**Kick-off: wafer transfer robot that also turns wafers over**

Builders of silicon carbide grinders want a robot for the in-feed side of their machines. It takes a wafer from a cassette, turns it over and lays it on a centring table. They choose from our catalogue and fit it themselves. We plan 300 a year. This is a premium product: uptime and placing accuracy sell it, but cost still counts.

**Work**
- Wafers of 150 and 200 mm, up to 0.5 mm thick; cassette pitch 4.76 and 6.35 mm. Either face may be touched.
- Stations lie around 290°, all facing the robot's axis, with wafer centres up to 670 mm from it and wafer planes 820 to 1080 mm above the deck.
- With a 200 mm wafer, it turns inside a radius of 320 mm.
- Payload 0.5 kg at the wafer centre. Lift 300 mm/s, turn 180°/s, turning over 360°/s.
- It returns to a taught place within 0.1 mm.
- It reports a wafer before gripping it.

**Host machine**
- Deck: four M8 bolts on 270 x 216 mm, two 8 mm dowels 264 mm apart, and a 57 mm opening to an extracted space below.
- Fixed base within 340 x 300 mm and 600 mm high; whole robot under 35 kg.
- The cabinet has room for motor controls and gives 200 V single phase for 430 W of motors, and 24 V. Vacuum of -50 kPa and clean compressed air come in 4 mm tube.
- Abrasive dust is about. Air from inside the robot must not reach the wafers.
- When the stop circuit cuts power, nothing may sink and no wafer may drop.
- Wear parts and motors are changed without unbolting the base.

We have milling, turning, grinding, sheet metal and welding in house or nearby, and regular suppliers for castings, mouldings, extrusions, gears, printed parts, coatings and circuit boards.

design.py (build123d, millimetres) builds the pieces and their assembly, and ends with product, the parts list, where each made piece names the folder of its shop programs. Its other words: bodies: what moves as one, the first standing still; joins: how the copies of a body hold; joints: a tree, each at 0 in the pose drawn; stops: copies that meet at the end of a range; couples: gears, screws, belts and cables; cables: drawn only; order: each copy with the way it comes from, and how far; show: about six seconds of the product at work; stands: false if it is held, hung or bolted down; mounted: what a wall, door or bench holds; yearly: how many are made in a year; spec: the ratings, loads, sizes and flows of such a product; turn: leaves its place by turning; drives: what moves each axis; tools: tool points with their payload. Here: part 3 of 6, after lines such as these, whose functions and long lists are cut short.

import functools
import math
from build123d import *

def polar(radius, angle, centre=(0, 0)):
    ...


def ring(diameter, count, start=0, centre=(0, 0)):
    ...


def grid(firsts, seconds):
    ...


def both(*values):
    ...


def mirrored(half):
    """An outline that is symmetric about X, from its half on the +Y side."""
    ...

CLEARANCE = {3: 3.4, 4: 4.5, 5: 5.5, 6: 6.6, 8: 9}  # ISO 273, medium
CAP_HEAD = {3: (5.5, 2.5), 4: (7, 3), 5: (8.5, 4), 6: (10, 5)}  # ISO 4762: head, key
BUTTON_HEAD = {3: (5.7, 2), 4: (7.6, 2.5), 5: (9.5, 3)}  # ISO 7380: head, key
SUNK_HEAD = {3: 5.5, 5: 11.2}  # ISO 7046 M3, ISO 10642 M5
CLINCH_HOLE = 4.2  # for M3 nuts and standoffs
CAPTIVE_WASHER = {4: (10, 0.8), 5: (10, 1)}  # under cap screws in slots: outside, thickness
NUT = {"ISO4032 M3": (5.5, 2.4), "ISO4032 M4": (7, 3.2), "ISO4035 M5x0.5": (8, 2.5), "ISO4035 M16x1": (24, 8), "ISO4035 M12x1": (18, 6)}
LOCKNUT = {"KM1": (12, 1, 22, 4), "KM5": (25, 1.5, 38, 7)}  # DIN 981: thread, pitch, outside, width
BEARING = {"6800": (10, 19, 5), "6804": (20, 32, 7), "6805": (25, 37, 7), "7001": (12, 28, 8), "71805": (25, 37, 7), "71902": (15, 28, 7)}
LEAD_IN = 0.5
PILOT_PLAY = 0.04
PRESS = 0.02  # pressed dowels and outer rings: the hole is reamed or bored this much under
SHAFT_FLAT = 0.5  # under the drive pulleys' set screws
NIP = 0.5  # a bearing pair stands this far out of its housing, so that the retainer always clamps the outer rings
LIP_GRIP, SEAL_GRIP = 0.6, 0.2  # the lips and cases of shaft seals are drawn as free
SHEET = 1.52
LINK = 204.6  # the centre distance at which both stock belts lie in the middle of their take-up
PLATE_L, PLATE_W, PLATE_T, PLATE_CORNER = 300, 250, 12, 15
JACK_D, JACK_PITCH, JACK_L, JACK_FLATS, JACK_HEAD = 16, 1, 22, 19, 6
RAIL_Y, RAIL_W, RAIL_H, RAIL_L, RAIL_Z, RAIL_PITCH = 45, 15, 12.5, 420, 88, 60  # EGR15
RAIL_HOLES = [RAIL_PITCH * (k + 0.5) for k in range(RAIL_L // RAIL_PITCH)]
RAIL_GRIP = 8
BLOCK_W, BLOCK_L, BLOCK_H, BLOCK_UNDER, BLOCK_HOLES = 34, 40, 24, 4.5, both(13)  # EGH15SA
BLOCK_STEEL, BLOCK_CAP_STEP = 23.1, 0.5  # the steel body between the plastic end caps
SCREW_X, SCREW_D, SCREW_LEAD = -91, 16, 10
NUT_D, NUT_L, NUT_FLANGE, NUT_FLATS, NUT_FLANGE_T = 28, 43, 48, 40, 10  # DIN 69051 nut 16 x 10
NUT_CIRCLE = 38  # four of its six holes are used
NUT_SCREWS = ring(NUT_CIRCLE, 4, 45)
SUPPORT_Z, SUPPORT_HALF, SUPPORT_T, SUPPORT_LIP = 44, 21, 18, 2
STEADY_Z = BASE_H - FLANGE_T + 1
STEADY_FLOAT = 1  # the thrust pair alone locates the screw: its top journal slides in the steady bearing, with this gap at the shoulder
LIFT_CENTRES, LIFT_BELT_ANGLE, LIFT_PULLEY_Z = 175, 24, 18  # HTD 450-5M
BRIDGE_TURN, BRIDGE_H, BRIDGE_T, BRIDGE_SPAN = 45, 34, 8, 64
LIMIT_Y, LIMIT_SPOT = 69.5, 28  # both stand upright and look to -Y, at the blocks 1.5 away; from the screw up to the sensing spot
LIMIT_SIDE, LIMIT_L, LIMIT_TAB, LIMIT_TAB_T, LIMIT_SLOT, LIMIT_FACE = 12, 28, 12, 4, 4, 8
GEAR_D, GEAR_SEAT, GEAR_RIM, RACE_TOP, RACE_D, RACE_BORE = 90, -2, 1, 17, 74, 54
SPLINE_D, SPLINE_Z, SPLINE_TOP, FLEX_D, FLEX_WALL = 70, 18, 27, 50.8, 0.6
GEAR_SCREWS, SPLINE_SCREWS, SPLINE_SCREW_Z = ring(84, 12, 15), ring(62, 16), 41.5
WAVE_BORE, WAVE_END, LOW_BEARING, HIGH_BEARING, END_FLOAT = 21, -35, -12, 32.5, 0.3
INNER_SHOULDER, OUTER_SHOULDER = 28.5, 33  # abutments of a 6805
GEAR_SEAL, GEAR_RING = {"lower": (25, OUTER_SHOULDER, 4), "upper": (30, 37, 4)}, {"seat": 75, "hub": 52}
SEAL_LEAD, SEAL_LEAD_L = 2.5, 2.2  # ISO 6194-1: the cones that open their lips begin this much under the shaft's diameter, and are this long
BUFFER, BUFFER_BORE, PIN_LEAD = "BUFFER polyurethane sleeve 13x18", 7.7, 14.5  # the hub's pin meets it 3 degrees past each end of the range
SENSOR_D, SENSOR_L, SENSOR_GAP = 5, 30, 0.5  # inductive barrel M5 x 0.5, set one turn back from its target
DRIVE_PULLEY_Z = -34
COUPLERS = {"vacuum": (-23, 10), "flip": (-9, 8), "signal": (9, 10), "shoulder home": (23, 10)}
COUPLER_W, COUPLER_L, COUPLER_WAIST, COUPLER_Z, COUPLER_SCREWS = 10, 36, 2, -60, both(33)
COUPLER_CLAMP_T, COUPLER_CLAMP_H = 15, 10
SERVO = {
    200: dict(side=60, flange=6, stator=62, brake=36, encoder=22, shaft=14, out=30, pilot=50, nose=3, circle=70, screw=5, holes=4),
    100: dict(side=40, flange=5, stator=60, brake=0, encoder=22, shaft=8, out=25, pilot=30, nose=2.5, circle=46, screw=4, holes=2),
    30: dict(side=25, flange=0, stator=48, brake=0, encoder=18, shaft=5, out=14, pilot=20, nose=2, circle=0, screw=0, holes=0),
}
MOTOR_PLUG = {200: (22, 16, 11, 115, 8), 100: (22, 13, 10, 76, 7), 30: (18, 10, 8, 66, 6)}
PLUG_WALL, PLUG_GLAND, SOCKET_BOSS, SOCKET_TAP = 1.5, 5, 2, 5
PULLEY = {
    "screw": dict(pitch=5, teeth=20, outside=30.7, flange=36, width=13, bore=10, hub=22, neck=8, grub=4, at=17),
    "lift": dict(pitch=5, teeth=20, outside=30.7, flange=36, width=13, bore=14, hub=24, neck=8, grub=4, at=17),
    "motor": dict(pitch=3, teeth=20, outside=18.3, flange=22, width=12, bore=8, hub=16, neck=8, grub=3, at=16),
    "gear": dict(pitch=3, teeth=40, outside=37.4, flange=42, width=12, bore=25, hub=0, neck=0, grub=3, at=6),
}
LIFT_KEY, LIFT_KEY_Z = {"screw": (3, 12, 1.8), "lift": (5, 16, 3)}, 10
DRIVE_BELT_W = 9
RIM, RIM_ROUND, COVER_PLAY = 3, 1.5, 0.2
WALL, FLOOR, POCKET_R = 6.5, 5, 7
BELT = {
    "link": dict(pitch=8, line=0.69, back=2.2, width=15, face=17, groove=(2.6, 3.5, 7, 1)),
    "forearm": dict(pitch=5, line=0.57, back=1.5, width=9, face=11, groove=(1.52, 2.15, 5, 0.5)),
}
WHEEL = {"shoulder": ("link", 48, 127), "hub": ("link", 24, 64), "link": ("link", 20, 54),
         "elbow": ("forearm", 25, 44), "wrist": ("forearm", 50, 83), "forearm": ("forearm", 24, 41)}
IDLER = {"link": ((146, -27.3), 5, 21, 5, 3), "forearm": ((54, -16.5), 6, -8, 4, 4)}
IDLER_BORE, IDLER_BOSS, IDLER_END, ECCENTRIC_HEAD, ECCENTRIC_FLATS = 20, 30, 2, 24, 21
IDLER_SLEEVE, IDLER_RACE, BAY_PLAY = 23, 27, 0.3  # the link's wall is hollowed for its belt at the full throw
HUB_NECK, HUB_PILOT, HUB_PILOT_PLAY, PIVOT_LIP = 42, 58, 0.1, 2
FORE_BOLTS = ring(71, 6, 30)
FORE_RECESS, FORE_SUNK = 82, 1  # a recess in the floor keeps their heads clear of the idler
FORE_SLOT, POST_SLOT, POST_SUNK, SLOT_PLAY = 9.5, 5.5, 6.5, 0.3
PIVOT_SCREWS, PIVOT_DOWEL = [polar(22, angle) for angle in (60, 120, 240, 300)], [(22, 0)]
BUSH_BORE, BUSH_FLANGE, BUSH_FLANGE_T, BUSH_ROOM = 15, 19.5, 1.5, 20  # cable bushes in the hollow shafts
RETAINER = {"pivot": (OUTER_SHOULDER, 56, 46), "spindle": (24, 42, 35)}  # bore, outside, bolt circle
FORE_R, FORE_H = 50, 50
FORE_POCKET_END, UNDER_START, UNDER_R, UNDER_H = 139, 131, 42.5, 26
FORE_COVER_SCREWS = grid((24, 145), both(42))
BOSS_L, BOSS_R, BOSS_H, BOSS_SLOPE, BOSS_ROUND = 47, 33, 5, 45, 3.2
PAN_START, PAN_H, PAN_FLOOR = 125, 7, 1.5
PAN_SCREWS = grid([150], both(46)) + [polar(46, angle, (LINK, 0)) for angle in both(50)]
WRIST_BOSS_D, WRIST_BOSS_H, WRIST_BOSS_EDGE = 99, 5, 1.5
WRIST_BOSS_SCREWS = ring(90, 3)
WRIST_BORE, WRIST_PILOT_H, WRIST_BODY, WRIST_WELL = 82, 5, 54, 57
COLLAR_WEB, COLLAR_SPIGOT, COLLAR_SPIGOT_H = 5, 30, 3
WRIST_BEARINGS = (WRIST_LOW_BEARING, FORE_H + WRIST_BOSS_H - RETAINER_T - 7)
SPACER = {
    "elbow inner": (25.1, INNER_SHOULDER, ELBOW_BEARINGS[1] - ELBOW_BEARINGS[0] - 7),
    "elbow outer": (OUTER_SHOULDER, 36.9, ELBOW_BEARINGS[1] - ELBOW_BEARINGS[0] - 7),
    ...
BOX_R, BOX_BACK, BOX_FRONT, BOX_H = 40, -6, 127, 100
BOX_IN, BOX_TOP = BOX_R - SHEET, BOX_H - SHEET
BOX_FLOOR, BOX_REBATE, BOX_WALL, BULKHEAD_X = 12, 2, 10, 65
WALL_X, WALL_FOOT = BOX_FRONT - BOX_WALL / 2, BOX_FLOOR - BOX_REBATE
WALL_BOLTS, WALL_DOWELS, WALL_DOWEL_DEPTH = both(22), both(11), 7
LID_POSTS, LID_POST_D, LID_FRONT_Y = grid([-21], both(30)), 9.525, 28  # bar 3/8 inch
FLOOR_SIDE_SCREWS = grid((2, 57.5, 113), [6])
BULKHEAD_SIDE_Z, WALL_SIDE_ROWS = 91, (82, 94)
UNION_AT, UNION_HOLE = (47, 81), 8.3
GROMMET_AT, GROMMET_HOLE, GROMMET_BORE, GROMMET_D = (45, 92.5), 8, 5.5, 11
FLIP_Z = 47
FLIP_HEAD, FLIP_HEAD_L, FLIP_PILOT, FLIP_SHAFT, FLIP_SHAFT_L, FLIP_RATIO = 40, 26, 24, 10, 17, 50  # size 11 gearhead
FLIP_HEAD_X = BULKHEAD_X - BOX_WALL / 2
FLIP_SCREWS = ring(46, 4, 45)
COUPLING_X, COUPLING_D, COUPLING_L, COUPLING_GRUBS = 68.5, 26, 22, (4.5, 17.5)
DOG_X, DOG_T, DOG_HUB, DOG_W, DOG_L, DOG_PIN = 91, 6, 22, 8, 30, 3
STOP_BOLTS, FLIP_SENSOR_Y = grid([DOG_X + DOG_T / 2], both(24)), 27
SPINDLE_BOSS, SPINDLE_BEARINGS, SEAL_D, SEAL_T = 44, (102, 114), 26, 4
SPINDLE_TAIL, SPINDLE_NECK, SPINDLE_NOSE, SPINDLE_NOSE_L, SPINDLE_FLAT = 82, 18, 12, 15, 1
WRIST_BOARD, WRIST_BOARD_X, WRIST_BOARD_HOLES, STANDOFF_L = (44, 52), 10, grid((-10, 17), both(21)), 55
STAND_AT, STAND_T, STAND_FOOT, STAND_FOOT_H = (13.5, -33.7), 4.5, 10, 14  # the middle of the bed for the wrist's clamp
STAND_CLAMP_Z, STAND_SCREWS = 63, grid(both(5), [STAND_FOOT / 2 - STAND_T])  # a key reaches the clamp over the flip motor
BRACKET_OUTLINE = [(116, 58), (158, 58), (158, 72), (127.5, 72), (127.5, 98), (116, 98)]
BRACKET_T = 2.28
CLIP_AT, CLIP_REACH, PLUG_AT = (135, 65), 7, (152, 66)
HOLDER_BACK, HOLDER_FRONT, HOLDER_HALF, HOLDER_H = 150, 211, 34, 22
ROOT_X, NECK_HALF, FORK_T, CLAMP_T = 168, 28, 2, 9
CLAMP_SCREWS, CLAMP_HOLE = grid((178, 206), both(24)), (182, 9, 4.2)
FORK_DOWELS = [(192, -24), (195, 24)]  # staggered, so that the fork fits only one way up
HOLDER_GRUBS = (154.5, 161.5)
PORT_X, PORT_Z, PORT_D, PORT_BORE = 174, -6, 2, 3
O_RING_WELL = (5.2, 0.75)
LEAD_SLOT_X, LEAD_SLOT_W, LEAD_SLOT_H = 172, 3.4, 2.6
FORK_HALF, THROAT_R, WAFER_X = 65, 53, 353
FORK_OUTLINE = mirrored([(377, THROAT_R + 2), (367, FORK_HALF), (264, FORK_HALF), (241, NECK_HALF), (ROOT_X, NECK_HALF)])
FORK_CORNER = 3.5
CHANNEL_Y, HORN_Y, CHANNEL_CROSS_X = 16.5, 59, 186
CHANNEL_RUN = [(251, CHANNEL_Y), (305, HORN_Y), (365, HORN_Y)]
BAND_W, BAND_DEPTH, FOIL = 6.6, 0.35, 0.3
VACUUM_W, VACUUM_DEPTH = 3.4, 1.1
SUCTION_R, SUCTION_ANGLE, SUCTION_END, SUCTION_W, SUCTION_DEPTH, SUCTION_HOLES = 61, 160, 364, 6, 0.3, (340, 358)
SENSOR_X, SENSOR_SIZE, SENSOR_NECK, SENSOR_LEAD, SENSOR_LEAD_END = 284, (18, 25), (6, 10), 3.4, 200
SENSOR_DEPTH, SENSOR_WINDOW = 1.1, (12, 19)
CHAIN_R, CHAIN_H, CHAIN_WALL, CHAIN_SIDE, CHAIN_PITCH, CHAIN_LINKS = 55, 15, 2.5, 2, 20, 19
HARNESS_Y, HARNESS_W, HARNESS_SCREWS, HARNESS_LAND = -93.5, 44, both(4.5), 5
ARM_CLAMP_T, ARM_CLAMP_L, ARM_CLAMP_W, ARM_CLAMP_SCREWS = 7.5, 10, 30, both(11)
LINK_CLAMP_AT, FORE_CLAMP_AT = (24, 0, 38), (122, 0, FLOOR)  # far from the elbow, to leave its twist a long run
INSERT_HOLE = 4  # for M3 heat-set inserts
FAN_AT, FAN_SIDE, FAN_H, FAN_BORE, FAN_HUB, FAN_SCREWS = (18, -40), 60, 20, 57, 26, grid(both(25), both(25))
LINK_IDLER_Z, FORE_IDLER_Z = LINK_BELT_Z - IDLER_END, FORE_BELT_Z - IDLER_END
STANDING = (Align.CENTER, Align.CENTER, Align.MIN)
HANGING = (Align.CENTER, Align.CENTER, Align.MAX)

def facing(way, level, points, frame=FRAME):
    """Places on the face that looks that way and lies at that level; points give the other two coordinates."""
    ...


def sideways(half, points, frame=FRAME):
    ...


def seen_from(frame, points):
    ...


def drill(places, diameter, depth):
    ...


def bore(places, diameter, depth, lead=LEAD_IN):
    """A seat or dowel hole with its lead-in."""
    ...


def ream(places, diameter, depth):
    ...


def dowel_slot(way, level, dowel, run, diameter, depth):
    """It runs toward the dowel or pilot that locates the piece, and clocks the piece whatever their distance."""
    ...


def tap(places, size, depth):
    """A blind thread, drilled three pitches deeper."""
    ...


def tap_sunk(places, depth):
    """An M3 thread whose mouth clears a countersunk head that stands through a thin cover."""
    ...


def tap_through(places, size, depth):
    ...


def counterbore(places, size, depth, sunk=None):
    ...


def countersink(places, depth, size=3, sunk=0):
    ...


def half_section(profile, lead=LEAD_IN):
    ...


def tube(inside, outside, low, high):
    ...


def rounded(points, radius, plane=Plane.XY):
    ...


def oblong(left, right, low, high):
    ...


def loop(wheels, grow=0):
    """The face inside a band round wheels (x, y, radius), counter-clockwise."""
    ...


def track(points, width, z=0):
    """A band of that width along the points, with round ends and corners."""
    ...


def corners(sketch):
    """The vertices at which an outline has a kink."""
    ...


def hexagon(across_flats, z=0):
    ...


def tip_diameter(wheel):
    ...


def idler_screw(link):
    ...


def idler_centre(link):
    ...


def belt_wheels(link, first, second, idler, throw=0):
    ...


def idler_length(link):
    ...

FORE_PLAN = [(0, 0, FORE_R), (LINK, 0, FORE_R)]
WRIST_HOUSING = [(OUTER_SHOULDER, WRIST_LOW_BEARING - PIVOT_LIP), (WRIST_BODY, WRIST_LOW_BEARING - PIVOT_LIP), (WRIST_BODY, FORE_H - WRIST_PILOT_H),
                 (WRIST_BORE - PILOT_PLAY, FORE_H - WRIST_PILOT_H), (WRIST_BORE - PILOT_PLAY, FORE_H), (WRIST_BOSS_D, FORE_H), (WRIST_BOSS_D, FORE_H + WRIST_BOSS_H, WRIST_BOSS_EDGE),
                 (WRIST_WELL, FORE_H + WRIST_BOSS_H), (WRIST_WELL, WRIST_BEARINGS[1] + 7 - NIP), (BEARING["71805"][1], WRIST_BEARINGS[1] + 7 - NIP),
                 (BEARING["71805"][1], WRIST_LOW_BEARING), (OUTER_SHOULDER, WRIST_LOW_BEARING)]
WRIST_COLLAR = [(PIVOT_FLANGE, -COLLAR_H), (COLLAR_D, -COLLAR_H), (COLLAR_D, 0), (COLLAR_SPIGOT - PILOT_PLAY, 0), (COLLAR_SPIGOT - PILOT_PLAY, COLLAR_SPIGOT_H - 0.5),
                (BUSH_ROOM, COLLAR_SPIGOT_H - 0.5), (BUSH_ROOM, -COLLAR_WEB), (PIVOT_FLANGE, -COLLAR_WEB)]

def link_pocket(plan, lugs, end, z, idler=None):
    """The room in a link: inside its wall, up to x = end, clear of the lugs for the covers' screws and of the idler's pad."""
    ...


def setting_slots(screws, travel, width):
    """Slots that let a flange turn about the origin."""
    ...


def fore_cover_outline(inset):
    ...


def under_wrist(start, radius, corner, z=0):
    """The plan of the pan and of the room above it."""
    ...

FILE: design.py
def make_forearm():
    lugs = [[screw] for screw in FORE_COVER_SCREWS[:2]]
    with BuildPart() as arm:
        extrude(loop(FORE_PLAN), FORE_H)
        fillet(arm.edges().group_by(Axis.Z)[-1], RIM_ROUND)
        extrude(fore_cover_outline(RIM).moved(Pos(0, 0, FORE_H - SHEET)), SHEET, mode=Mode.SUBTRACT)
        extrude(link_pocket(FORE_PLAN, lugs, FORE_POCKET_END, FORE_IDLER_Z), FORE_H, mode=Mode.SUBTRACT)
        extrude(link_pocket(FORE_PLAN, lugs, FORE_POCKET_END, FLOOR, idler_screw("forearm")), FORE_H, mode=Mode.SUBTRACT)
        extrude(under_wrist(UNDER_START, UNDER_R, POCKET_R), UNDER_H, mode=Mode.SUBTRACT)
        bore(facing("+Z", FORE_H, [(LINK, 0)]), WRIST_BORE, FORE_H)
        tap(facing("+Z", FORE_H, WRIST_BOSS_SCREWS, Pos(LINK, 0)), 3, 9)
        tap_sunk(facing("+Z", FORE_H - SHEET, FORE_COVER_SCREWS), 8)
        tap_through(facing("+Z", FORE_IDLER_Z, [idler_screw("forearm")]), IDLER["forearm"][3], FORE_IDLER_Z)
        tap_through(facing("-Z", 0, grid([0], ARM_CLAMP_SCREWS), Pos(*FORE_CLAMP_AT[:2])), 3, FLOOR)
        drill(facing("+Z", FLOOR, [(0, 0)]), FORE_RECESS, FORE_SUNK)
        bore(facing("-Z", 0, [(0, 0)]), HUB_PILOT, FLOOR)
        extrude(setting_slots(FORE_BOLTS, FORE_SLOT, CLEARANCE[4] + SLOT_PLAY), FLOOR, mode=Mode.SUBTRACT)
        tap(facing("-Z", 0, PAN_SCREWS), 3, 7)
    return arm.part


def embossed(outline, under):
    """The solid below the cover's upper face, or below the face that lies that much under it."""
    slope = math.radians(BOSS_SLOPE)
    foot = BOSS_R - under * math.tan(slope / 2)
    with BuildPart() as form:
        extrude(outline.moved(Pos(0, 0, SHEET - under)), -BOSS_R)
        with BuildSketch(Plane.XY.offset(SHEET - under)):
            SlotCenterPoint((BOSS_L / 2, 0), (BOSS_L, 0), 2 * foot)
        with BuildSketch(Plane.XY.offset(SHEET - under + BOSS_H)):
            SlotCenterPoint((BOSS_L / 2, 0), (BOSS_L, 0), 2 * (foot - BOSS_H / math.tan(slope)))
        loft(ruled=True)
        fillet(form.faces().sort_by(Axis.Z)[-1].edges(), BOSS_ROUND + SHEET - under)
        level = [face for face in form.faces().filter_by(Plane.XY) if face.inner_wires()][0]
        fillet(level.inner_wires()[0].edges(), BOSS_ROUND + under)
    return form.part

def make_forearm_cover():
    outline = fore_cover_outline(RIM + COVER_PLAY)
    with BuildPart() as cover:
        add(embossed(outline, 0))
        add(embossed(loop(FORE_PLAN), SHEET), mode=Mode.SUBTRACT)
        countersink(facing("+Z", SHEET, FORE_COVER_SCREWS), SHEET)
    return cover.part


def make_wrist_pan():
    with BuildPart() as pan:
        extrude(under_wrist(PAN_START, FORE_R, 2), -PAN_H)
        extrude(under_wrist(UNDER_START, UNDER_R, POCKET_R), PAN_FLOOR - PAN_H, mode=Mode.SUBTRACT)
        countersink(facing("-Z", -PAN_H, PAN_SCREWS), PAN_H)
    return pan.part


def make_wrist_housing():
    with BuildPart() as housing:
        revolve(half_section(WRIST_HOUSING))
        countersink(facing("+Z", FORE_H + WRIST_BOSS_H, WRIST_BOSS_SCREWS), WRIST_BOSS_H)
        tap(facing("+Z", WRIST_BEARINGS[1] + 7 - NIP, ring(RETAINER["pivot"][2], 4, 45)), 3, 7)
    return housing.part


def make_wrist_collar():
    with BuildPart() as collar:
        revolve(half_section(WRIST_COLLAR))
        drill(facing("+Z", 0, PIVOT_SCREWS + PIVOT_DOWEL), CLEARANCE[4], COLLAR_WEB)  # the box's dowel only passes through
    return collar.part


# ---------------------------------------------------------------- wrist box

LID_POST = [(0, 0), (LID_POST_D, 0), (LID_POST_D, BOX_TOP - BOX_FLOOR), (0, BOX_TOP - BOX_FLOOR)]
SPINDLE_SHOULDER = SPINDLE_BEARINGS[1] + 7
SPINDLE_RELIEF = (10.6, SPINDLE_BEARINGS[0] - 1.1, SPINDLE_BEARINGS[0] + 0.5)  # diameter, from, to
SPINDLE = [(0, SPINDLE_TAIL), (FLIP_SHAFT - PILOT_PLAY, SPINDLE_TAIL), (FLIP_SHAFT - PILOT_PLAY, DOG_X + DOG_T), (12, DOG_X + DOG_T, 0.7), (12, SPINDLE_RELIEF[1], 0),
           (SPINDLE_RELIEF[0], SPINDLE_RELIEF[1]), (SPINDLE_RELIEF[0], SPINDLE_RELIEF[2]), (15, SPINDLE_RELIEF[2], 0.4), (15, SPINDLE_SHOULDER), (SPINDLE_NECK, SPINDLE_SHOULDER, 0.3),
           (SPINDLE_NECK, HOLDER_BACK, 0.8), (SPINDLE_NOSE - PILOT_PLAY, HOLDER_BACK), (SPINDLE_NOSE - PILOT_PLAY, HOLDER_BACK + SPINDLE_NOSE_L), (0, HOLDER_BACK + SPINDLE_NOSE_L)]
WRAP_SCREWS = FLOOR_SIDE_SCREWS + [(BULKHEAD_X, BULKHEAD_SIDE_Z)]
FRONT_SCREWS = grid([WALL_X], WALL_SIDE_ROWS)
LID_FRONT = grid([BULKHEAD_X], both(LID_FRONT_Y))
STANDOFFS = [(WRIST_BOARD_X + x, y) for x, y in WRIST_BOARD_HOLES]


def box_plan(radius):
    with BuildSketch() as plan:
        with Locations((BOX_BACK, 0)):
            Circle(radius)
        Polygon(*oblong(BOX_BACK, BOX_FRONT, -radius, radius), align=None)
    return plan.sketch


def make_box_floor():
    with BuildPart() as floor:
        extrude(box_plan(BOX_IN), BOX_FLOOR)
        with Locations((BULKHEAD_X, 0, BOX_FLOOR), (WALL_X + 0.1, 0, BOX_FLOOR)):
            Box(BOX_WALL + 0.2, 2 * BOX_R, BOX_REBATE, align=HANGING, mode=Mode.SUBTRACT)
        bore(facing("+Z", BOX_FLOOR, [(0, 0)]), BUSH_ROOM, BOX_FLOOR, 1.5)
        bore(facing("-Z", 0, [(0, 0)]), COLLAR_SPIGOT, COLLAR_SPIGOT_H)
        counterbore(facing("+Z", BOX_FLOOR, PIVOT_SCREWS), 4, BOX_FLOOR)
        ream(facing("-Z", 0, PIVOT_DOWEL), 4, BOX_FLOOR)
        counterbore(facing("-Z", 0, grid((BULKHEAD_X, WALL_X), WALL_BOLTS)), 4, BOX_FLOOR)
        ream(facing("+Z", WALL_FOOT, [(BULKHEAD_X, WALL_DOWELS[0])]), 3, WALL_FOOT)
        dowel_slot("+Z", WALL_FOOT, (BULKHEAD_X, WALL_DOWELS[1]), "-Y", 3, WALL_DOWEL_DEPTH)
        counterbore(facing("-Z", 0, LID_POSTS + seen_from(Pos(*STAND_AT), STAND_SCREWS)), 3, BOX_FLOOR)
        tap_through(facing("+Z", BOX_FLOOR, STOP_BOLTS), 4, BOX_FLOOR)
        tap(facing("+Z", BOX_FLOOR, STANDOFFS), 3, 7.5)
        tap(sideways(BOX_IN, FLOOR_SIDE_SCREWS), 3, 6)
    return floor.part


def box_wall(side_rows, side_depth):
    """What bulkhead and front wall share; the origin lies on the flip axis, in the middle of the plate."""
    with Locations((0, 0, WALL_FOOT - FLIP_Z)):
        Box(BOX_WALL, 2 * BOX_IN, BOX_TOP - WALL_FOOT, align=STANDING)
    tap(facing("-Z", WALL_FOOT - FLIP_Z, grid([0], WALL_BOLTS)), 4, 8)
    tap(sideways(BOX_IN, grid([0], [z - FLIP_Z for z in side_rows])), 3, side_depth)


def make_bulkhead():
    with BuildPart() as bulkhead:
        box_wall([BULKHEAD_SIDE_Z], 5.5)
        bore(facing("-X", -BOX_WALL / 2, [(0, 0)]), FLIP_PILOT, BOX_WALL)
        drill(facing("+X", BOX_WALL / 2, [(0, 0)]), COUPLING_D + 2, FLIP_HEAD_X + BOX_WALL - COUPLING_X + 1)
        drill(facing("+X", BOX_WALL / 2, FLIP_SCREWS), CLEARANCE[3], BOX_WALL)
        tap_through(facing("+X", BOX_WALL / 2, [(FLIP_SENSOR_Y, 0)]), SENSOR_D, BOX_WALL)
        ream(facing("-Z", WALL_FOOT - FLIP_Z, grid([0], WALL_DOWELS)), 3 - PRESS, WALL_DOWEL_DEPTH)
        tap(facing("+Z", BOX_TOP - FLIP_Z, grid([0], both(LID_FRONT_Y))), 4, 8)
    return bulkhead.part


def make_front_wall():
    mouth = SPINDLE_BEARINGS[0] + NIP - WALL_X
    with BuildPart() as wall:
        box_wall(WALL_SIDE_ROWS, 6.5)
        with BuildSketch(Plane.YZ):
            Circle(SPINDLE_BOSS / 2)
        extrude(amount=mouth)
        bore(facing("-X", mouth, [(0, 0)]), BEARING["71902"][1], SPINDLE_SHOULDER - SPINDLE_BEARINGS[0] - NIP)
        drill(facing("-X", mouth, [(0, 0)]), SPACER["spindle outer"][0], BOX_FRONT - SPINDLE_BEARINGS[0])
        bore(facing("+X", BOX_WALL / 2, [(0, 0)]), SEAL_D, SEAL_T)
        tap(facing("-X", mouth, ring(RETAINER["spindle"][2], 4, 45)), 3, 7)
    return wall.part


def make_box_wrap():
    with BuildPart() as wrap:
        with BuildSketch():
            add(box_plan(BOX_R))
            add(box_plan(BOX_IN), mode=Mode.SUBTRACT)
        extrude(amount=BOX_TOP)
        drill(sideways(BOX_R, WRAP_SCREWS + FRONT_SCREWS), CLEARANCE[3], SHEET)
        drill(facing("-Y", -BOX_R, [UNION_AT]), UNION_HOLE, SHEET)
        drill(facing("-Y", -BOX_R, [GROMMET_AT]), GROMMET_HOLE, SHEET)
    return wrap.part


def make_box_lid():
    with BuildPart() as lid:
        extrude(box_plan(BOX_R), SHEET)
        drill(facing("+Z", SHEET, LID_POSTS), CLEARANCE[5], SHEET)
        drill(facing("+Z", SHEET, LID_FRONT), CLEARANCE[4], SHEET)
    return lid.part


def make_lid_post():
    with BuildPart() as post:
        revolve(half_section(LID_POST))
        tap(facing("+Z", BOX_TOP - BOX_FLOOR, [(0, 0)]), 5, 10)
        tap(facing("-Z", 0, [(0, 0)]), 3, 9)
    return post.part


def make_clamp_stand():
    """Its bed lies on Y0 and looks into the box."""
    clamp_z = STAND_CLAMP_Z - BOX_FLOOR
    top, toe = clamp_z + ARM_CLAMP_L / 2, STAND_FOOT - STAND_T
    with BuildPart() as stand:
        with BuildSketch(Plane.YZ):
            Polygon((-STAND_T, 0), (toe, 0), (toe, STAND_FOOT_H), (0, STAND_FOOT_H), (0, top), (-STAND_T, top), align=None)
        extrude(amount=ARM_CLAMP_W / 2, both=True)
        tap(facing("-Z", 0, STAND_SCREWS), 3, 9)
        tap_through(facing("+Y", 0, grid(ARM_CLAMP_SCREWS, [clamp_z])), 3, STAND_T)
    return stand.part


def make_cable_bracket():
    with BuildPart() as bracket:
        extrude(rounded(BRACKET_OUTLINE, 2), BRACKET_T)
        drill(facing("+Z", BRACKET_T, [*FRONT_SCREWS, CLIP_AT, PLUG_AT]), CLEARANCE[3], BRACKET_T)
    return bracket.part


def make_flip_spindle():
    """Along Z; the tail's flat looks to -X, the nose's to +X."""
    with BuildPart() as spindle:
        revolve(half_section(SPINDLE))
        with Locations((SPINDLE_FLAT - FLIP_SHAFT, 0, DOG_X + DOG_T - 1)):
            Box(FLIP_SHAFT, FLIP_SHAFT, DOG_X, align=HANGING, mode=Mode.SUBTRACT)
        drill(facing("-X", SPINDLE_FLAT - FLIP_SHAFT / 2, [(0, DOG_X + DOG_T / 2)]), DOG_PIN, FLIP_SHAFT)
        with Locations((SPINDLE_NOSE - SPINDLE_FLAT, 0, HOLDER_BACK + 1)):
            Box(SPINDLE_NOSE, SPINDLE_NOSE, SPINDLE_NOSE_L, align=STANDING, mode=Mode.SUBTRACT)
    return spindle.part


def make_flip_dog():
    with BuildPart() as dog:
        with BuildSketch() as plan:
            Circle(DOG_HUB / 2)
            Polygon(*oblong(-DOG_W / 2, DOG_W / 2, 0, DOG_L), align=None)
            fillet([v for v in corners(plan.sketch_local) if v.Y < DOG_HUB], 3.5)
        extrude(amount=DOG_T)
        ream(facing("+Z", DOG_T, [(0, 0)]), FLIP_SHAFT, DOG_T)
        drill(facing("-X", -DOG_HUB / 2, [(0, DOG_T / 2)]), DOG_PIN - PRESS, DOG_HUB)
    return dog.part


# ---------------------------------------------------------------- hand


def root_outline(play, front, z):
    with BuildSketch(Plane.XY.offset(z)) as outline:
        Polygon(*oblong(ROOT_X - play, front, -NECK_HALF - play, NECK_HALF + play), align=None)
        fillet(outline.vertices().group_by(Axis.X)[0], FORK_CORNER + play)
    return outline.sketch


def make_fork_holder():
    seat, half_h = -FORK_T / 2, HOLDER_H / 2
    with BuildPart() as holder:
        with BuildSketch(Plane.XY.offset(-half_h)) as plan:
            Polygon(*oblong(HOLDER_BACK, HOLDER_FRONT, -HOLDER_HALF, HOLDER_HALF), align=None)
            chamfer(plan.vertices().group_by(Axis.X)[0], 5)
        extrude(amount=HOLDER_H)
        extrude(root_outline(0.1, HOLDER_FRONT, seat), HOLDER_H, mode=Mode.SUBTRACT)
        extrude(track([(LEAD_SLOT_X, -NECK_HALF + 2), (LEAD_SLOT_X, -2 * HOLDER_HALF)], LEAD_SLOT_W, FORK_T / 2), HOLDER_H, mode=Mode.SUBTRACT)
        bore(facing("-X", HOLDER_BACK, [(0, 0)]), SPINDLE_NOSE, SPINDLE_NOSE_L + 1)
        tap_through(facing("-Z", -half_h, grid(HOLDER_GRUBS, [0])), 4, half_h)
        tap_through(facing("+Z", seat, CLAMP_SCREWS), 3, half_h + seat)
        ream(facing("+Z", seat, FORK_DOWELS), 3 - PRESS, half_h + seat)
        drill(facing("+Z", seat, [(PORT_X, CHANNEL_Y)]), *O_RING_WELL)
        drill(facing("+Z", seat, [(PORT_X, CHANNEL_Y)]), PORT_D, seat - PORT_Z)
        tap(facing("-X", HOLDER_BACK, [(CHANNEL_Y, PORT_Z)]), 5, 4.5)
        drill(facing("-X", HOLDER_BACK, [(CHANNEL_Y, PORT_Z)]), PORT_BORE, PORT_X - HOLDER_BACK + 2.5)
    return holder.part


def make_clamp_plate():
    with BuildPart() as plate:
        extrude(root_outline(0, HOLDER_FRONT, 0), CLAMP_T)
        extrude(track([(HOLDER_FRONT - 6, 0), (LEAD_SLOT_X + 6, 0), (LEAD_SLOT_X, -6), (LEAD_SLOT_X, -HOLDER_HALF)], LEAD_SLOT_W), LEAD_SLOT_H, mode=Mode.SUBTRACT)
        countersink(facing("+Z", CLAMP_T, CLAMP_SCREWS), CLAMP_T)
        drill(facing("+Z", CLAMP_T, [CLAMP_HOLE[:2]]), CLAMP_HOLE[2], CLAMP_T)
        drill(facing("-Z", 0, FORK_DOWELS), 3.2, 3)
    return plate.part


def channels(width, z=0):
    """The vacuum channels from the root's port to both horns."""
    with BuildSketch(Plane.XY.offset(z)) as plan:
        add(track([(PORT_X, CHANNEL_Y), *CHANNEL_RUN], width))
        add(track([(CHANNEL_CROSS_X, CHANNEL_Y), (CHANNEL_CROSS_X, -CHANNEL_Y), *[(x, -y) for x, y in CHANNEL_RUN]], width))
    return plan.sketch


def sensor_outline(play, z=0):
    length, width = SENSOR_SIZE
    with BuildSketch(Plane.XY.offset(z)) as outline:
        with Locations((SENSOR_X, 0)):
            RectangleRounded(length + 2 * play, width + 2 * play, 1.7 + play)
        with Locations((SENSOR_X - length / 2, 0)):
            RectangleRounded(2 * (SENSOR_NECK[0] + play), SENSOR_NECK[1] + 2 * play, 1.7 + play)
        add(track([(SENSOR_LEAD_END, 0), (SENSOR_X, 0)], SENSOR_LEAD + 2 * play))
    return outline.sketch


def suction_pads(z):
    start = 180 - math.degrees(math.asin(HORN_Y / SUCTION_R))
    with BuildLine(mode=Mode.PRIVATE) as bow:
        CenterArc((WAFER_X, 0), SUCTION_R, start, SUCTION_ANGLE - start)
    with BuildSketch(Plane.XY.offset(z)) as pads:
        SlotArc(bow.edge(), SUCTION_W)
        add(track([polar(SUCTION_R, start, (WAFER_X, 0)), (SUCTION_END, HORN_Y)], SUCTION_W))
        mirror(about=Plane.XZ)
    return pads.sketch


def make_fork():
    top = FORK_T / 2
    with BuildPart() as fork:
        with BuildSketch(Plane.XY.offset(-top)):
            add(rounded(FORK_OUTLINE, FORK_CORNER))
            add(track([(WAFER_X, 0), (2 * WAFER_X, 0)], 2 * THROAT_R), mode=Mode.SUBTRACT)
        extrude(amount=FORK_T)
        extrude(channels(BAND_W, top), -BAND_DEPTH, mode=Mode.SUBTRACT)
        extrude(channels(VACUUM_W, top), -VACUUM_DEPTH, mode=Mode.SUBTRACT)
        extrude(sensor_outline(0.1, top), -SENSOR_DEPTH, mode=Mode.SUBTRACT)
        with BuildSketch(Plane.XY.offset(-top)):
            with Locations((SENSOR_X, 0)):
                RectangleRounded(*SENSOR_WINDOW, 2)
        extrude(amount=FORK_T, mode=Mode.SUBTRACT)
        extrude(suction_pads(-top), SUCTION_DEPTH, dir=(0, 0, 1), mode=Mode.SUBTRACT)
        drill(facing("+Z", top, [(PORT_X, CHANNEL_Y), *grid(SUCTION_HOLES, both(HORN_Y))]), PORT_D, FORK_T)
        drill(facing("+Z", top, CLAMP_SCREWS), CLEARANCE[3], FORK_T)
        ream(facing("+Z", top, FORK_DOWELS[:1]), 3, FORK_T)
        dowel_slot("+Z", top, FORK_DOWELS[1], "-Y", 3, FORK_T)
    return fork.part


def make_channel_cover():
    with BuildPart() as cover:
        extrude(channels(BAND_W - 0.3), FOIL)
    return cover.part


# ---------------------------------------------------------------- standard parts


def sizes_of(designation):
    return [float(number) for number in designation.split()[-1].lstrip("M").split("x")]


def key_socket(z, across_flats, depth):
    with BuildSketch(Plane.XY.offset(z)) as socket:
        RegularPolygon(across_flats / 2, 6, major_radius=False)
    extrude(socket.sketch, -depth, mode=Mode.SUBTRACT)


@functools.cache
def make_standard(designation):
    """Screws, nuts, pins and keys by their designation."""
    kind = designation.split()[0]
    with BuildPart() as part:
        if designation in NUT:
            extrude(hexagon(NUT[designation][0]), NUT[designation][1])
            Hole(sizes_of(designation)[0] / 2)
        elif kind in LOCKNUT:
            thread, _, outside, width = LOCKNUT[kind]
            revolve(half_section([(thread, 0, 0), (outside, 0, 1.5), (outside, width), (thread, width, 0)]))
            with PolarLocations(outside / 2, 4):
                Box(3, 4, width, align=STANDING, mode=Mode.SUBTRACT)
        elif kind == "DIN6885":
            width, height, length = sizes_of(designation)
            with BuildSketch(Plane.YZ):
                SlotOverall(length, width, rotation=90)
            extrude(amount=height)
        elif kind == "CLINCH":
            revolve(half_section([(3, -0.9), (CLINCH_HOLE, -0.9), (CLINCH_HOLE, 0), (6.3, 0), (6.3, 1.5), (3, 1.5)], 0))
        elif kind == "DIN6798":
            inside, outside, thick = sizes_of(designation)
            revolve(half_section(tube(inside, outside, 0, thick), 0))
            with PolarLocations(outside / 2, 11):
                Box(1.6, 0.5, thick, align=STANDING, mode=Mode.SUBTRACT)
        elif kind == "ORING":
            inside, cord = sizes_of(designation)
            Torus((inside + cord) / 2, cord / 2)
        else:
            d, length = sizes_of(designation)
            tip = [(0, -length), (d, -length, 0.12 * d)]
            if kind in ("ISO2338", "ISO8734"):
                revolve(half_section([(0, 0), (d, 0), (d, length), (0, length)], 0.1 * d))
            elif kind == "PAD":
                Cone(0.42 * d, d / 2, length, align=HANGING)
            elif kind == "BUSH":
                revolve(half_section([(BUSH_BORE, -length), (d + 2 * PRESS, -length), (d + 2 * PRESS, 0), (BUSH_FLANGE, 0), (BUSH_FLANGE, BUSH_FLANGE_T), (BUSH_BORE, BUSH_FLANGE_T)]))
            elif kind == "BUFFER":
                revolve(half_section(tube(BUFFER_BORE, d, 0, length)))
            elif kind == "JACK":
                revolve(half_section([*tip, (d, 0, 0), (0, 0)]))
                extrude(hexagon(JACK_FLATS), JACK_HEAD)
                Hole(CLEARANCE[8] / 2)
            elif kind == "INSERT":
                revolve(half_section(tube(d, INSERT_HOLE, -length, 0), 0))
            elif kind == "STANDOFF":
                revolve(half_section(tube(d, CLINCH_HOLE, 0, length), 0))
            elif kind == "ISO4026":
                revolve(half_section([*tip, (d, 0, 0), (0, 0)]))
                key_socket(0, d / 2, d / 2)
            elif kind == "ISO4017":
                revolve(half_section([*tip, (d, 0, 0), (0, 0)]))
                extrude(hexagon(NUT["ISO4032 M4"][0]), 0.7 * d)
            elif kind == "ISO4762":
                head, key = CAP_HEAD[d]
                revolve(half_section([*tip, (d, 0), (head, 0, 0), (head, d, 0.08 * d), (0, d)]))
                key_socket(d, key, 0.55 * d)
            elif kind == "SEMS":
                (head, key), (washer, thick) = CAP_HEAD[d], CAPTIVE_WASHER[d]
                revolve(half_section([(0, thick - length), (d, thick - length, 0.12 * d), (d, 0), (washer, 0, 0), (washer, thick, 0), (head, thick),
                                      (head, thick + d, 0.08 * d), (0, thick + d)]))
                key_socket(thick + d, key, 0.55 * d)
            elif kind == "ISO7380":
                head, key = BUTTON_HEAD[d]
                revolve(half_section([*tip, (d, 0), (head, 0), (head, 0.08 * d), (0.9 * head, 0.22 * d), (0.68 * head, 0.42 * d), (0.4 * head, 0.55 * d), (0, 0.55 * d)], 0))
                key_socket(0.55 * d, key * 0.85, 0.35 * d)
            elif kind == "ISO7046":
                revolve(half_section([*tip, (d, (d - SUNK_HEAD[d]) / 2), (SUNK_HEAD[d], 0), (0, 0)], 0))
                with PolarLocations(0, 2, angular_range=180):
                    Box(3, 0.7, 1, align=HANGING, mode=Mode.SUBTRACT)
            elif kind == "ISO10642":
                revolve(half_section([*tip, (d, (d - SUNK_HEAD[d]) / 2), (SUNK_HEAD[d], 0), (0, 0)], 0))
                key_socket(0, BUTTON_HEAD[d][1], 0.45 * d)
    return part.part


@functools.cache
def make_bearing_ring(number, which):
    inside, outside, width = BEARING[number]
    low, high = (0, 0.32) if which == "inner" else (0.36, 1)
    with BuildPart() as bearing_ring:
        revolve(half_section(tube(inside + low * (outside - inside), inside + high * (outside - inside), 0, width), 0.3))
    return bearing_ring.part


# ---------------------------------------------------------------- bought units


def rail_section(play):
    half, top = RAIL_W / 2 + play, RAIL_H + play
    return mirrored([(top, half), (top - 2, half), (top - 3.5, half - 1.5), (top - 5, half - 1.5), (top - 6.5, half), (0, half)])


def make_rail():
    with BuildPart() as rail:
        with BuildSketch():
            Polygon(*rail_section(0), align=None)
        extrude(amount=RAIL_L)
        counterbore(facing("+X", RAIL_H, grid([0], RAIL_HOLES)), 3, RAIL_H, RAIL_H - RAIL_GRIP)
    return rail.part


def make_rail_block():
    with BuildPart() as block:
        for step, length in ((0, BLOCK_STEEL), (BLOCK_CAP_STEP, BLOCK_L)):
            with BuildSketch():
                Polygon(*oblong(BLOCK_UNDER, BLOCK_H - step, step - BLOCK_W / 2, BLOCK_W / 2 - step), align=None)
                Polygon(*rail_section(0.04), align=None, mode=Mode.SUBTRACT)
            extrude(amount=length / 2, both=True)
        drill(facing("+X", BLOCK_H, grid(BLOCK_HOLES, [0])), 4, 6)
    return block.part


def shaft_flat(diameter, low, high):
    with Locations((diameter / 2 - SHAFT_FLAT, 0, low)):
        Box(diameter, diameter, high - low, align=(Align.MIN, Align.CENTER, Align.MIN), mode=Mode.SUBTRACT)


def key_seat(which, z):
    width, length, depth = LIFT_KEY[which]
    with BuildSketch(Plane.YZ.offset(depth - PULLEY[which]["bore"] / 2)) as seat:
        with Locations((0, z)):
            SlotOverall(length, width, rotation=90)
    extrude(seat.sketch, -width, mode=Mode.SUBTRACT)


def make_ball_screw():
    low, high, journal = SUPPORT_Z + SUPPORT_LIP - 7, SUPPORT_Z + SUPPORT_T, STEADY_Z - STEADY_FLOAT
    with BuildPart() as screw:
        revolve(half_section([(0, LIFT_PULLEY_Z), (10, LIFT_PULLEY_Z), (10, low), (12, low), (12, high), (SCREW_D, high), (SCREW_D, STEADY_Z - 4),
                              (12.5, STEADY_Z - 4), (12.5, journal), (10, journal), (10, STEADY_Z + 5.5), (0, STEADY_Z + 5.5)]))
        shaft_flat(PULLEY["screw"]["bore"], LIFT_PULLEY_Z, low - 1)
        key_seat("screw", LIFT_PULLEY_Z + LIFT_KEY_Z)
    return screw.part


def make_ball_nut():
    with BuildPart() as nut:
        revolve(half_section([(SCREW_D + 0.1, -NUT_FLANGE_T), (NUT_FLANGE, -NUT_FLANGE_T), (NUT_FLANGE, 0), (NUT_D - PILOT_PLAY, 0),
                              (NUT_D - PILOT_PLAY, NUT_L - NUT_FLANGE_T), (SCREW_D + 0.1, NUT_L - NUT_FLANGE_T)]))
        Box(NUT_FLATS, 2 * NUT_FLANGE, 2 * NUT_L, mode=Mode.INTERSECT)
        drill(facing("+Z", 0, NUT_SCREWS + ring(NUT_CIRCLE, 2, 90)), CLEARANCE[5], NUT_FLANGE_T)
    return nut.part


def servo_section(watts, z):
    servo = SERVO[watts]
    with BuildSketch(Plane.XY.offset(z)) as section:
        RectangleRounded(servo["side"], servo["side"], 3)
        if servo["holes"]:
            with Locations(*ring(servo["circle"] + 4, 4, 45)):
                RectangleRounded(2.3 * servo["screw"] + 3, 2.3 * servo["screw"] + 3, servo["screw"], mode=Mode.SUBTRACT)
    return section.sketch


def servo_length(watts):
    return sum(SERVO[watts][part] for part in ("flange", "stator", "brake", "encoder"))


def socket_place(watts):
    """On a side of the encoder, with X toward the flange; the flip motor's is on the encoder's end, with X upward."""
    if SERVO[watts]["holes"]:
        return Plane((SERVO[watts]["side"] / 2, 0, -MOTOR_PLUG[watts][3]), x_dir=(0, 0, 1), z_dir=(1, 0, 0)).location
    return Plane((0, 0, -MOTOR_PLUG[watts][3]), x_dir=(0, 1, 0), z_dir=(0, 0, -1)).location


def socket_outline(watts, play):
    """One corner is cut off as a key."""
    length, width = [size / 2 - PLUG_WALL + play for size in MOTOR_PLUG[watts][:2]]
    with BuildSketch() as outline:
        Polygon((-length, -width), (length, -width), (length, width - 2), (length - 2, width), (-length, width), align=None)
    return outline.sketch


def motor_socket(watts):
    extrude(socket_place(watts) * socket_outline(watts, 0), SOCKET_BOSS)
    drill([socket_place(watts) * Pos(0, 0, SOCKET_BOSS)], 3, SOCKET_BOSS + SOCKET_TAP)


def make_motor_plug(watts, way=1):
    """Its cable leaves along +X, or with way -1 along -X."""
    length, width, height, _, cable_d = MOTOR_PLUG[watts]
    with BuildPart() as plug:
        extrude(rounded(oblong(-width / 2, width / 2, 0, height), 1, Plane.YZ), length / 2, both=True)
        with Locations((way * (length + PLUG_GLAND) / 2, 0, height / 2)):
            Cylinder(cable_d / 2 + 0.7, PLUG_GLAND, rotation=(0, 90, 0))
        extrude(socket_outline(watts, 0.1), SOCKET_BOSS + 0.1, mode=Mode.SUBTRACT)
        drill(facing("+Z", height, [(0, 0)]), CLEARANCE[3], height)
    return plug.part


@functools.cache
def make_servo_stator(watts):
    servo = SERVO[watts]
    length = servo["flange"] + servo["stator"]
    with BuildPart() as stator:
        extrude(servo_section(watts, 0), -length)
        if servo["holes"]:
            with BuildSketch():
                RectangleRounded(servo["side"], servo["side"], 3)
            extrude(amount=-servo["flange"])
            drill(facing("+Z", 0, ring(servo["circle"], servo["holes"], 45)), CLEARANCE[servo["screw"]], servo["flange"])
        Cylinder((servo["pilot"] - PILOT_PLAY) / 2, servo["nose"], align=STANDING)
        drill(facing("+Z", servo["nose"], [(0, 0)]), servo["shaft"] + 0.1, 2 * length)
        drill(facing("+Z", -10, [(0, 0)]), servo["side"] / 2 + 1, length - 18)
    return stator.part


@functools.cache
def make_servo_rotor(watts):
    servo = SERVO[watts]
    drum, tail, shaft = 8.1 - servo["flange"] - servo["stator"], 8 - servo_length(watts), servo["shaft"]
    with BuildPart() as rotor:
        revolve(half_section([(0, tail), (shaft, tail), (shaft, drum), (servo["side"] / 2, drum), (servo["side"] / 2, -10.1), (shaft, -10.1), (shaft, servo["out"]), (0, servo["out"])]))
        if servo["holes"]:
            shaft_flat(shaft, servo["nose"] + 3, servo["out"])
        if servo["brake"]:
            key_seat("lift", PLATE_T + BRIDGE_H - LIFT_PULLEY_Z - LIFT_KEY_Z)
    return rotor.part


def make_servo_brake(watts):
    servo = SERVO[watts]
    top = -servo["flange"] - servo["stator"]
    with BuildPart() as brake:
        extrude(servo_section(watts, top), -servo["brake"])
        drill(facing("+Z", top, [(0, 0)]), servo["shaft"] + 0.4, servo["brake"])
    return brake.part


@functools.cache
def make_servo_encoder(watts):
    servo = SERVO[watts]
    top = servo["encoder"] - servo_length(watts)
    with BuildPart() as encoder:
        extrude(servo_section(watts, top), -servo["encoder"])
        drill(facing("+Z", top, [(0, 0)]), servo["shaft"] + 0.4, servo["encoder"] - 7)
        motor_socket(watts)
    return encoder.part

def plain_teeth(pitch, teeth, outside, low, high):
    with BuildSketch(Plane.XY.offset(low)) as grooves:
        with PolarLocations(outside / 2 - 0.1 * pitch, teeth):
            Circle(0.31 * pitch)
    extrude(grooves.sketch, high - low, mode=Mode.SUBTRACT)


@functools.cache
def make_drive_pulley(which, flanges=2):
    """With one flange it can be pushed endways into its belt."""
    pulley = PULLEY[which]
    width, outside, inside = pulley["width"], pulley["outside"], pulley["bore"]
    end = [(pulley["flange"], 0), (pulley["flange"], 1), (outside, 1)] if flanges == 2 else [(outside, 0)]
    hub = [(pulley["hub"], width), (pulley["hub"], width + pulley["neck"]), (inside, width + pulley["neck"])] if pulley["hub"] else [(inside, width)]
    with BuildPart() as wheel:
        revolve(half_section([(inside, 0), *end, (outside, width - 1), (pulley["flange"], width - 1), (pulley["flange"], width), *hub], 0.3))
        plain_teeth(pulley["pitch"], pulley["teeth"], outside, end[-1][1], width - 1)
        drill(facing("+X", pulley["flange"] / 2, [(0, pulley["at"])]), pulley["grub"], pulley["flange"] / 2)
        if which in LIFT_KEY:
            key, _, depth = LIFT_KEY[which]
            Box(inside / 2 + key - depth + 0.2, key, width + pulley["neck"], align=(Align.MAX, Align.CENTER, Align.MIN), mode=Mode.SUBTRACT)
    return wheel.part


def make_belt(wheels, width, back):
    """A timing belt as the band that lies on its pulleys' tips."""
    with BuildPart() as belt:
        extrude(loop(wheels, back + 0.02) - loop(wheels, 0.02), width)
    return belt.part


def drive_belt(first, second, centres):
    return make_belt([(0, 0, PULLEY[first]["outside"] / 2), (centres, 0, PULLEY[second]["outside"] / 2)], DRIVE_BELT_W, 0.35 * PULLEY[first]["pitch"])


def arm_belt(link, first, second):
    return make_belt(belt_wheels(link, first, second, idler_centre(link)), BELT[link]["width"], BELT[link]["back"])


def make_idler_roller(link):
    (_, teeth, flange), outside = WHEEL[link], tip_diameter(link)
    low, high, lip, race = IDLER_END - 1, idler_length(link) - IDLER_END + 1, IDLER_SLEEVE + 0.1, IDLER_RACE + 0.1
    with BuildPart() as roller:
        revolve(half_section([(lip, low), (flange, low), (flange, low + 1), (outside, low + 1), (outside, high - 1), (flange, high - 1),
                              (flange, high), (lip, high), (lip, high - 3), (race, high - 3), (race, low + 3), (lip, low + 3)], 0))
        plain_teeth(BELT[link]["pitch"], teeth, outside, low + 1, high - 1)
    return roller.part


def make_idler_sleeve(link):
    length = idler_length(link)
    with BuildPart() as sleeve:
        revolve(half_section([(IDLER_BORE, 0), (IDLER_SLEEVE, 0), (IDLER_SLEEVE, 4.05), (IDLER_RACE, 4.05), (IDLER_RACE, length - 4.05),
                              (IDLER_SLEEVE, length - 4.05), (IDLER_SLEEVE, length), (IDLER_BORE, length, 0.3)], 0))
    return sleeve.part


@functools.cache
def make_flexspline():
    floor, inside = GEAR_SEAT + 1, FLEX_D - 2 * FLEX_WALL
    with BuildPart() as spline:
        revolve(half_section([(RACE_D, GEAR_SEAT), (GEAR_D - PILOT_PLAY, GEAR_SEAT, LEAD_IN), (GEAR_D - PILOT_PLAY, GEAR_RIM), (RACE_D, GEAR_RIM), (RACE_D, floor + FLEX_WALL),
                              (FLEX_D, floor + FLEX_WALL), (FLEX_D, SPLINE_TOP - 0.7), (inside, SPLINE_TOP - 0.7), (inside, floor), (RACE_D, floor)], 0))
        drill(facing("+Z", GEAR_RIM, GEAR_SCREWS), CLEARANCE[3], GEAR_RIM - GEAR_SEAT)
    return spline.part


def raceway(play):
    middle = (GEAR_RIM + SPLINE_Z) / 2
    return [(RACE_D + play, middle - 3, 0), (RACE_D + 6 + play, middle, 0), (RACE_D + play, middle + 3, 0)]


@functools.cache
def make_outer_race():
    with BuildPart() as race:
        revolve(half_section([(RACE_D + 0.1, GEAR_RIM), *raceway(0.1), (RACE_D + 0.1, RACE_TOP), (GEAR_D, RACE_TOP), (GEAR_D, GEAR_RIM)]))
        drill(facing("+Z", RACE_TOP, GEAR_SCREWS), CLEARANCE[3], RACE_TOP - GEAR_RIM)
    return race.part


@functools.cache
def make_inner_race():
    with BuildPart() as race:
        revolve(half_section([(RACE_D, GEAR_RIM + 1), *raceway(0), (RACE_D, SPLINE_Z), (RACE_BORE, SPLINE_Z), (RACE_BORE, GEAR_RIM + 1)]))
        drill(facing("+Z", SPLINE_Z, SPLINE_SCREWS), 3, 11)
    return race.part


@functools.cache
def make_circular_spline():
    with BuildPart() as spline:
        revolve(half_section(tube(FLEX_D + 0.2, SPLINE_D - PILOT_PLAY, SPLINE_Z, SPLINE_TOP)))
        drill(facing("+Z", SPLINE_TOP, SPLINE_SCREWS), CLEARANCE[3], SPLINE_TOP - SPLINE_Z)
    return spline.part


@functools.cache
def make_wave_generator():
    """It enters both seals against their lips, so each land begins with a cone, and the pulley's flat runs out in a ramp."""
    seat, width, cam, land = BEARING["6805"][0], BEARING["6805"][2], FLEX_D - 2 * FLEX_WALL - 0.2, GEAR_SEAL["upper"][0]
    shoulder, flat, flat_end = HIGH_BEARING - END_FLOAT, seat / 2 - SHAFT_FLAT, DRIVE_PULLEY_Z + PULLEY["gear"]["width"]
    with BuildPart() as wave:
        revolve(half_section([(WAVE_BORE, WAVE_END), (seat - SEAL_LEAD, WAVE_END, 0), (seat, WAVE_END + SEAL_LEAD_L, 0), (seat, LOW_BEARING + width),
                              (INNER_SHOULDER, LOW_BEARING + width), (INNER_SHOULDER, SPLINE_Z + 1), (cam, SPLINE_Z + 1), (cam, SPLINE_TOP - 1), (land, SPLINE_TOP - 1),
                              (land, shoulder - SEAL_LEAD_L, 0), (land - SEAL_LEAD, shoulder, 0), (seat, shoulder), (seat, HIGH_BEARING + width), (WAVE_BORE, HIGH_BEARING + width)], 0.3))
        with BuildSketch(Plane.XZ):
            Polygon((flat, WAVE_END), (flat + SEAL_LEAD / 2, WAVE_END), (flat + SEAL_LEAD / 2, flat_end + SEAL_LEAD_L), (flat, flat_end), align=None)
        extrude(amount=seat / 2, both=True, mode=Mode.SUBTRACT)
    return wave.part


def make_flip_gearhead():
    with BuildPart() as case:
        with BuildSketch():
            RectangleRounded(FLIP_HEAD, FLIP_HEAD, 3)
        extrude(amount=-FLIP_HEAD_L)
        Cylinder((FLIP_PILOT - PILOT_PLAY) / 2, BOX_WALL - 2, align=STANDING)
        drill(facing("+Z", BOX_WALL, [(0, 0)]), FLIP_SHAFT + 0.1, FLIP_HEAD_L)
        drill(facing("+Z", -4, [(0, 0)]), 29, FLIP_HEAD_L - 8)
        drill(facing("-Z", -FLIP_HEAD_L, [(0, 0)]), SERVO[30]["pilot"], 4)
        drill(facing("+Z", 0, FLIP_SCREWS), 3, 8)
    return case.part


def make_flip_output():
    shaft, rim = FLIP_SHAFT - PILOT_PLAY, 4.2 - FLIP_HEAD_L
    with BuildPart() as output:
        revolve(half_section([(0, FLIP_SHAFT_L), (shaft, FLIP_SHAFT_L, LEAD_IN), (shaft, -4.1), (28.8, -4.1), (28.8, rim), (27.8, rim), (27.8, -7), (0, -7)], 0))
        with Locations(Rot(0, 0, 180)):
            shaft_flat(FLIP_SHAFT, BOX_WALL - 1, FLIP_SHAFT_L)
    return output.part


def make_flip_wave():
    with BuildPart() as wave:
        revolve(half_section(tube(SERVO[30]["shaft"], 27.6, 5, 11)))
    return wave.part


def make_coupling():
    with BuildPart() as coupling:
        revolve(half_section(tube(FLIP_SHAFT, COUPLING_D, 0, COUPLING_L)))
        with Locations(*[(0, 0, COUPLING_L / 2 + step) for step in both(1.5)]):
            Torus(COUPLING_D / 2, 0.4, mode=Mode.SUBTRACT)
        drill(facing("-X", -COUPLING_D / 2, grid([0], COUPLING_GRUBS)), 4, COUPLING_D / 2)
    return coupling.part


def make_seal(shaft, seat, width):
    """Its lip lies at the top."""
    inside, outside = shaft - LIP_GRIP, seat + SEAL_GRIP
    with BuildPart() as seal:
        revolve(half_section([(inside, width - 1), (inside + 2.5, width - 1.6), (inside + 2.5, 0), (outside, 0, 0.4), (outside, width), (inside, width)], 0))
    return seal.part


@functools.cache
def make_barrel_sensor():
    with BuildPart() as sensor:
        Cylinder(SENSOR_D / 2, SENSOR_L, align=HANGING)
    return sensor.part


@functools.cache
def make_limit_sensor():
    """The round sensing face looks to -Y."""
    with BuildPart() as sensor:
        with Locations((0, 0, -LIMIT_TAB / 2)):
            Box(LIMIT_TAB_T, LIMIT_SIDE, LIMIT_TAB, align=(Align.MIN, Align.CENTER, Align.MIN))
        with Locations((0, 0, LIMIT_TAB / 2)):
            Box(LIMIT_SIDE, LIMIT_SIDE, LIMIT_L, align=(Align.MIN, Align.CENTER, Align.MIN))
        with BuildSketch(Plane.YZ):
            SlotCenterToCenter(LIMIT_SLOT, CLEARANCE[3], rotation=90)
        extrude(amount=LIMIT_TAB_T, mode=Mode.SUBTRACT)
        drill(facing("-Y", -LIMIT_SIDE / 2, [(LIMIT_SIDE / 2, LIMIT_SPOT)]), LIMIT_FACE, 0.2)
    return sensor.part


def make_exhaust_fan():
    """Frame, rotor and the finger guards on both faces in one."""
    with BuildPart() as fan:
        with BuildSketch():
            RectangleRounded(FAN_SIDE, FAN_SIDE, 4)
            Circle(FAN_BORE / 2, mode=Mode.SUBTRACT)
            Circle(FAN_HUB / 2)
        extrude(amount=FAN_H)
        with BuildSketch(Plane.XY, Plane.XY.offset(FAN_H - 1.5)):
            Circle((FAN_BORE + FAN_HUB) / 4 + 0.75)
            Circle((FAN_BORE + FAN_HUB) / 4 - 0.75, mode=Mode.SUBTRACT)
            with PolarLocations(0, 2, angular_range=180):
                Rectangle(FAN_BORE + 1, 2)
        extrude(amount=1.5)
        with Locations((0, 0, FAN_H / 2)), PolarLocations(FAN_BORE / 2 - 10, 7):
            Box(16, 12, 1, rotation=(40, 0, 0))
        drill(facing("+Z", FAN_H, FAN_SCREWS), CLEARANCE[4], FAN_H)
    return fan.part


def make_chain_end():
    """An end link of the energy chain, with a tongue that the harness clamp's screws hold down."""
    with BuildPart() as end:
        with BuildSketch(Plane.XY.offset(CHAIN_PITCH / 2)):
            with Locations((CHAIN_H / 2, 0)):
                Rectangle(CHAIN_H, HARNESS_W)
                Rectangle(CHAIN_H - 2 * CHAIN_WALL, HARNESS_W - 2 * CHAIN_SIDE, mode=Mode.SUBTRACT)
        extrude(amount=CHAIN_PITCH)
        Box(CHAIN_WALL, HARNESS_W, CHAIN_PITCH, align=(Align.MIN, Align.CENTER, Align.CENTER))
        drill(facing("+X", CHAIN_WALL, grid([0], HARNESS_SCREWS)), CLEARANCE[3], CHAIN_WALL)
    return end.part


def make_coupler(line):
    """Plug and socket, mated."""
    thick, end, waist = COUPLERS[line][1], COUPLER_L / 2, COUPLER_CLAMP_H / 2 + 0.2
    half = [(thick - COUPLER_WAIST, waist), (thick, waist), (thick, end, 1), (0, end)]
    with BuildPart() as coupler:
        if thick < COUPLER_W:
            with BuildSketch(Plane.XY.offset(waist), Plane.XY.offset(-end)):
                RectangleRounded(thick, COUPLER_W, 1)
            extrude(amount=end - waist)
            Box(thick - COUPLER_WAIST, COUPLER_W - COUPLER_WAIST, 2 * waist)
        else:
            revolve(half_section([(point[0], -point[1], *point[2:]) for point in reversed(half)] + half))
        if line == "vacuum":
            Hole(2.05)
    return coupler.part
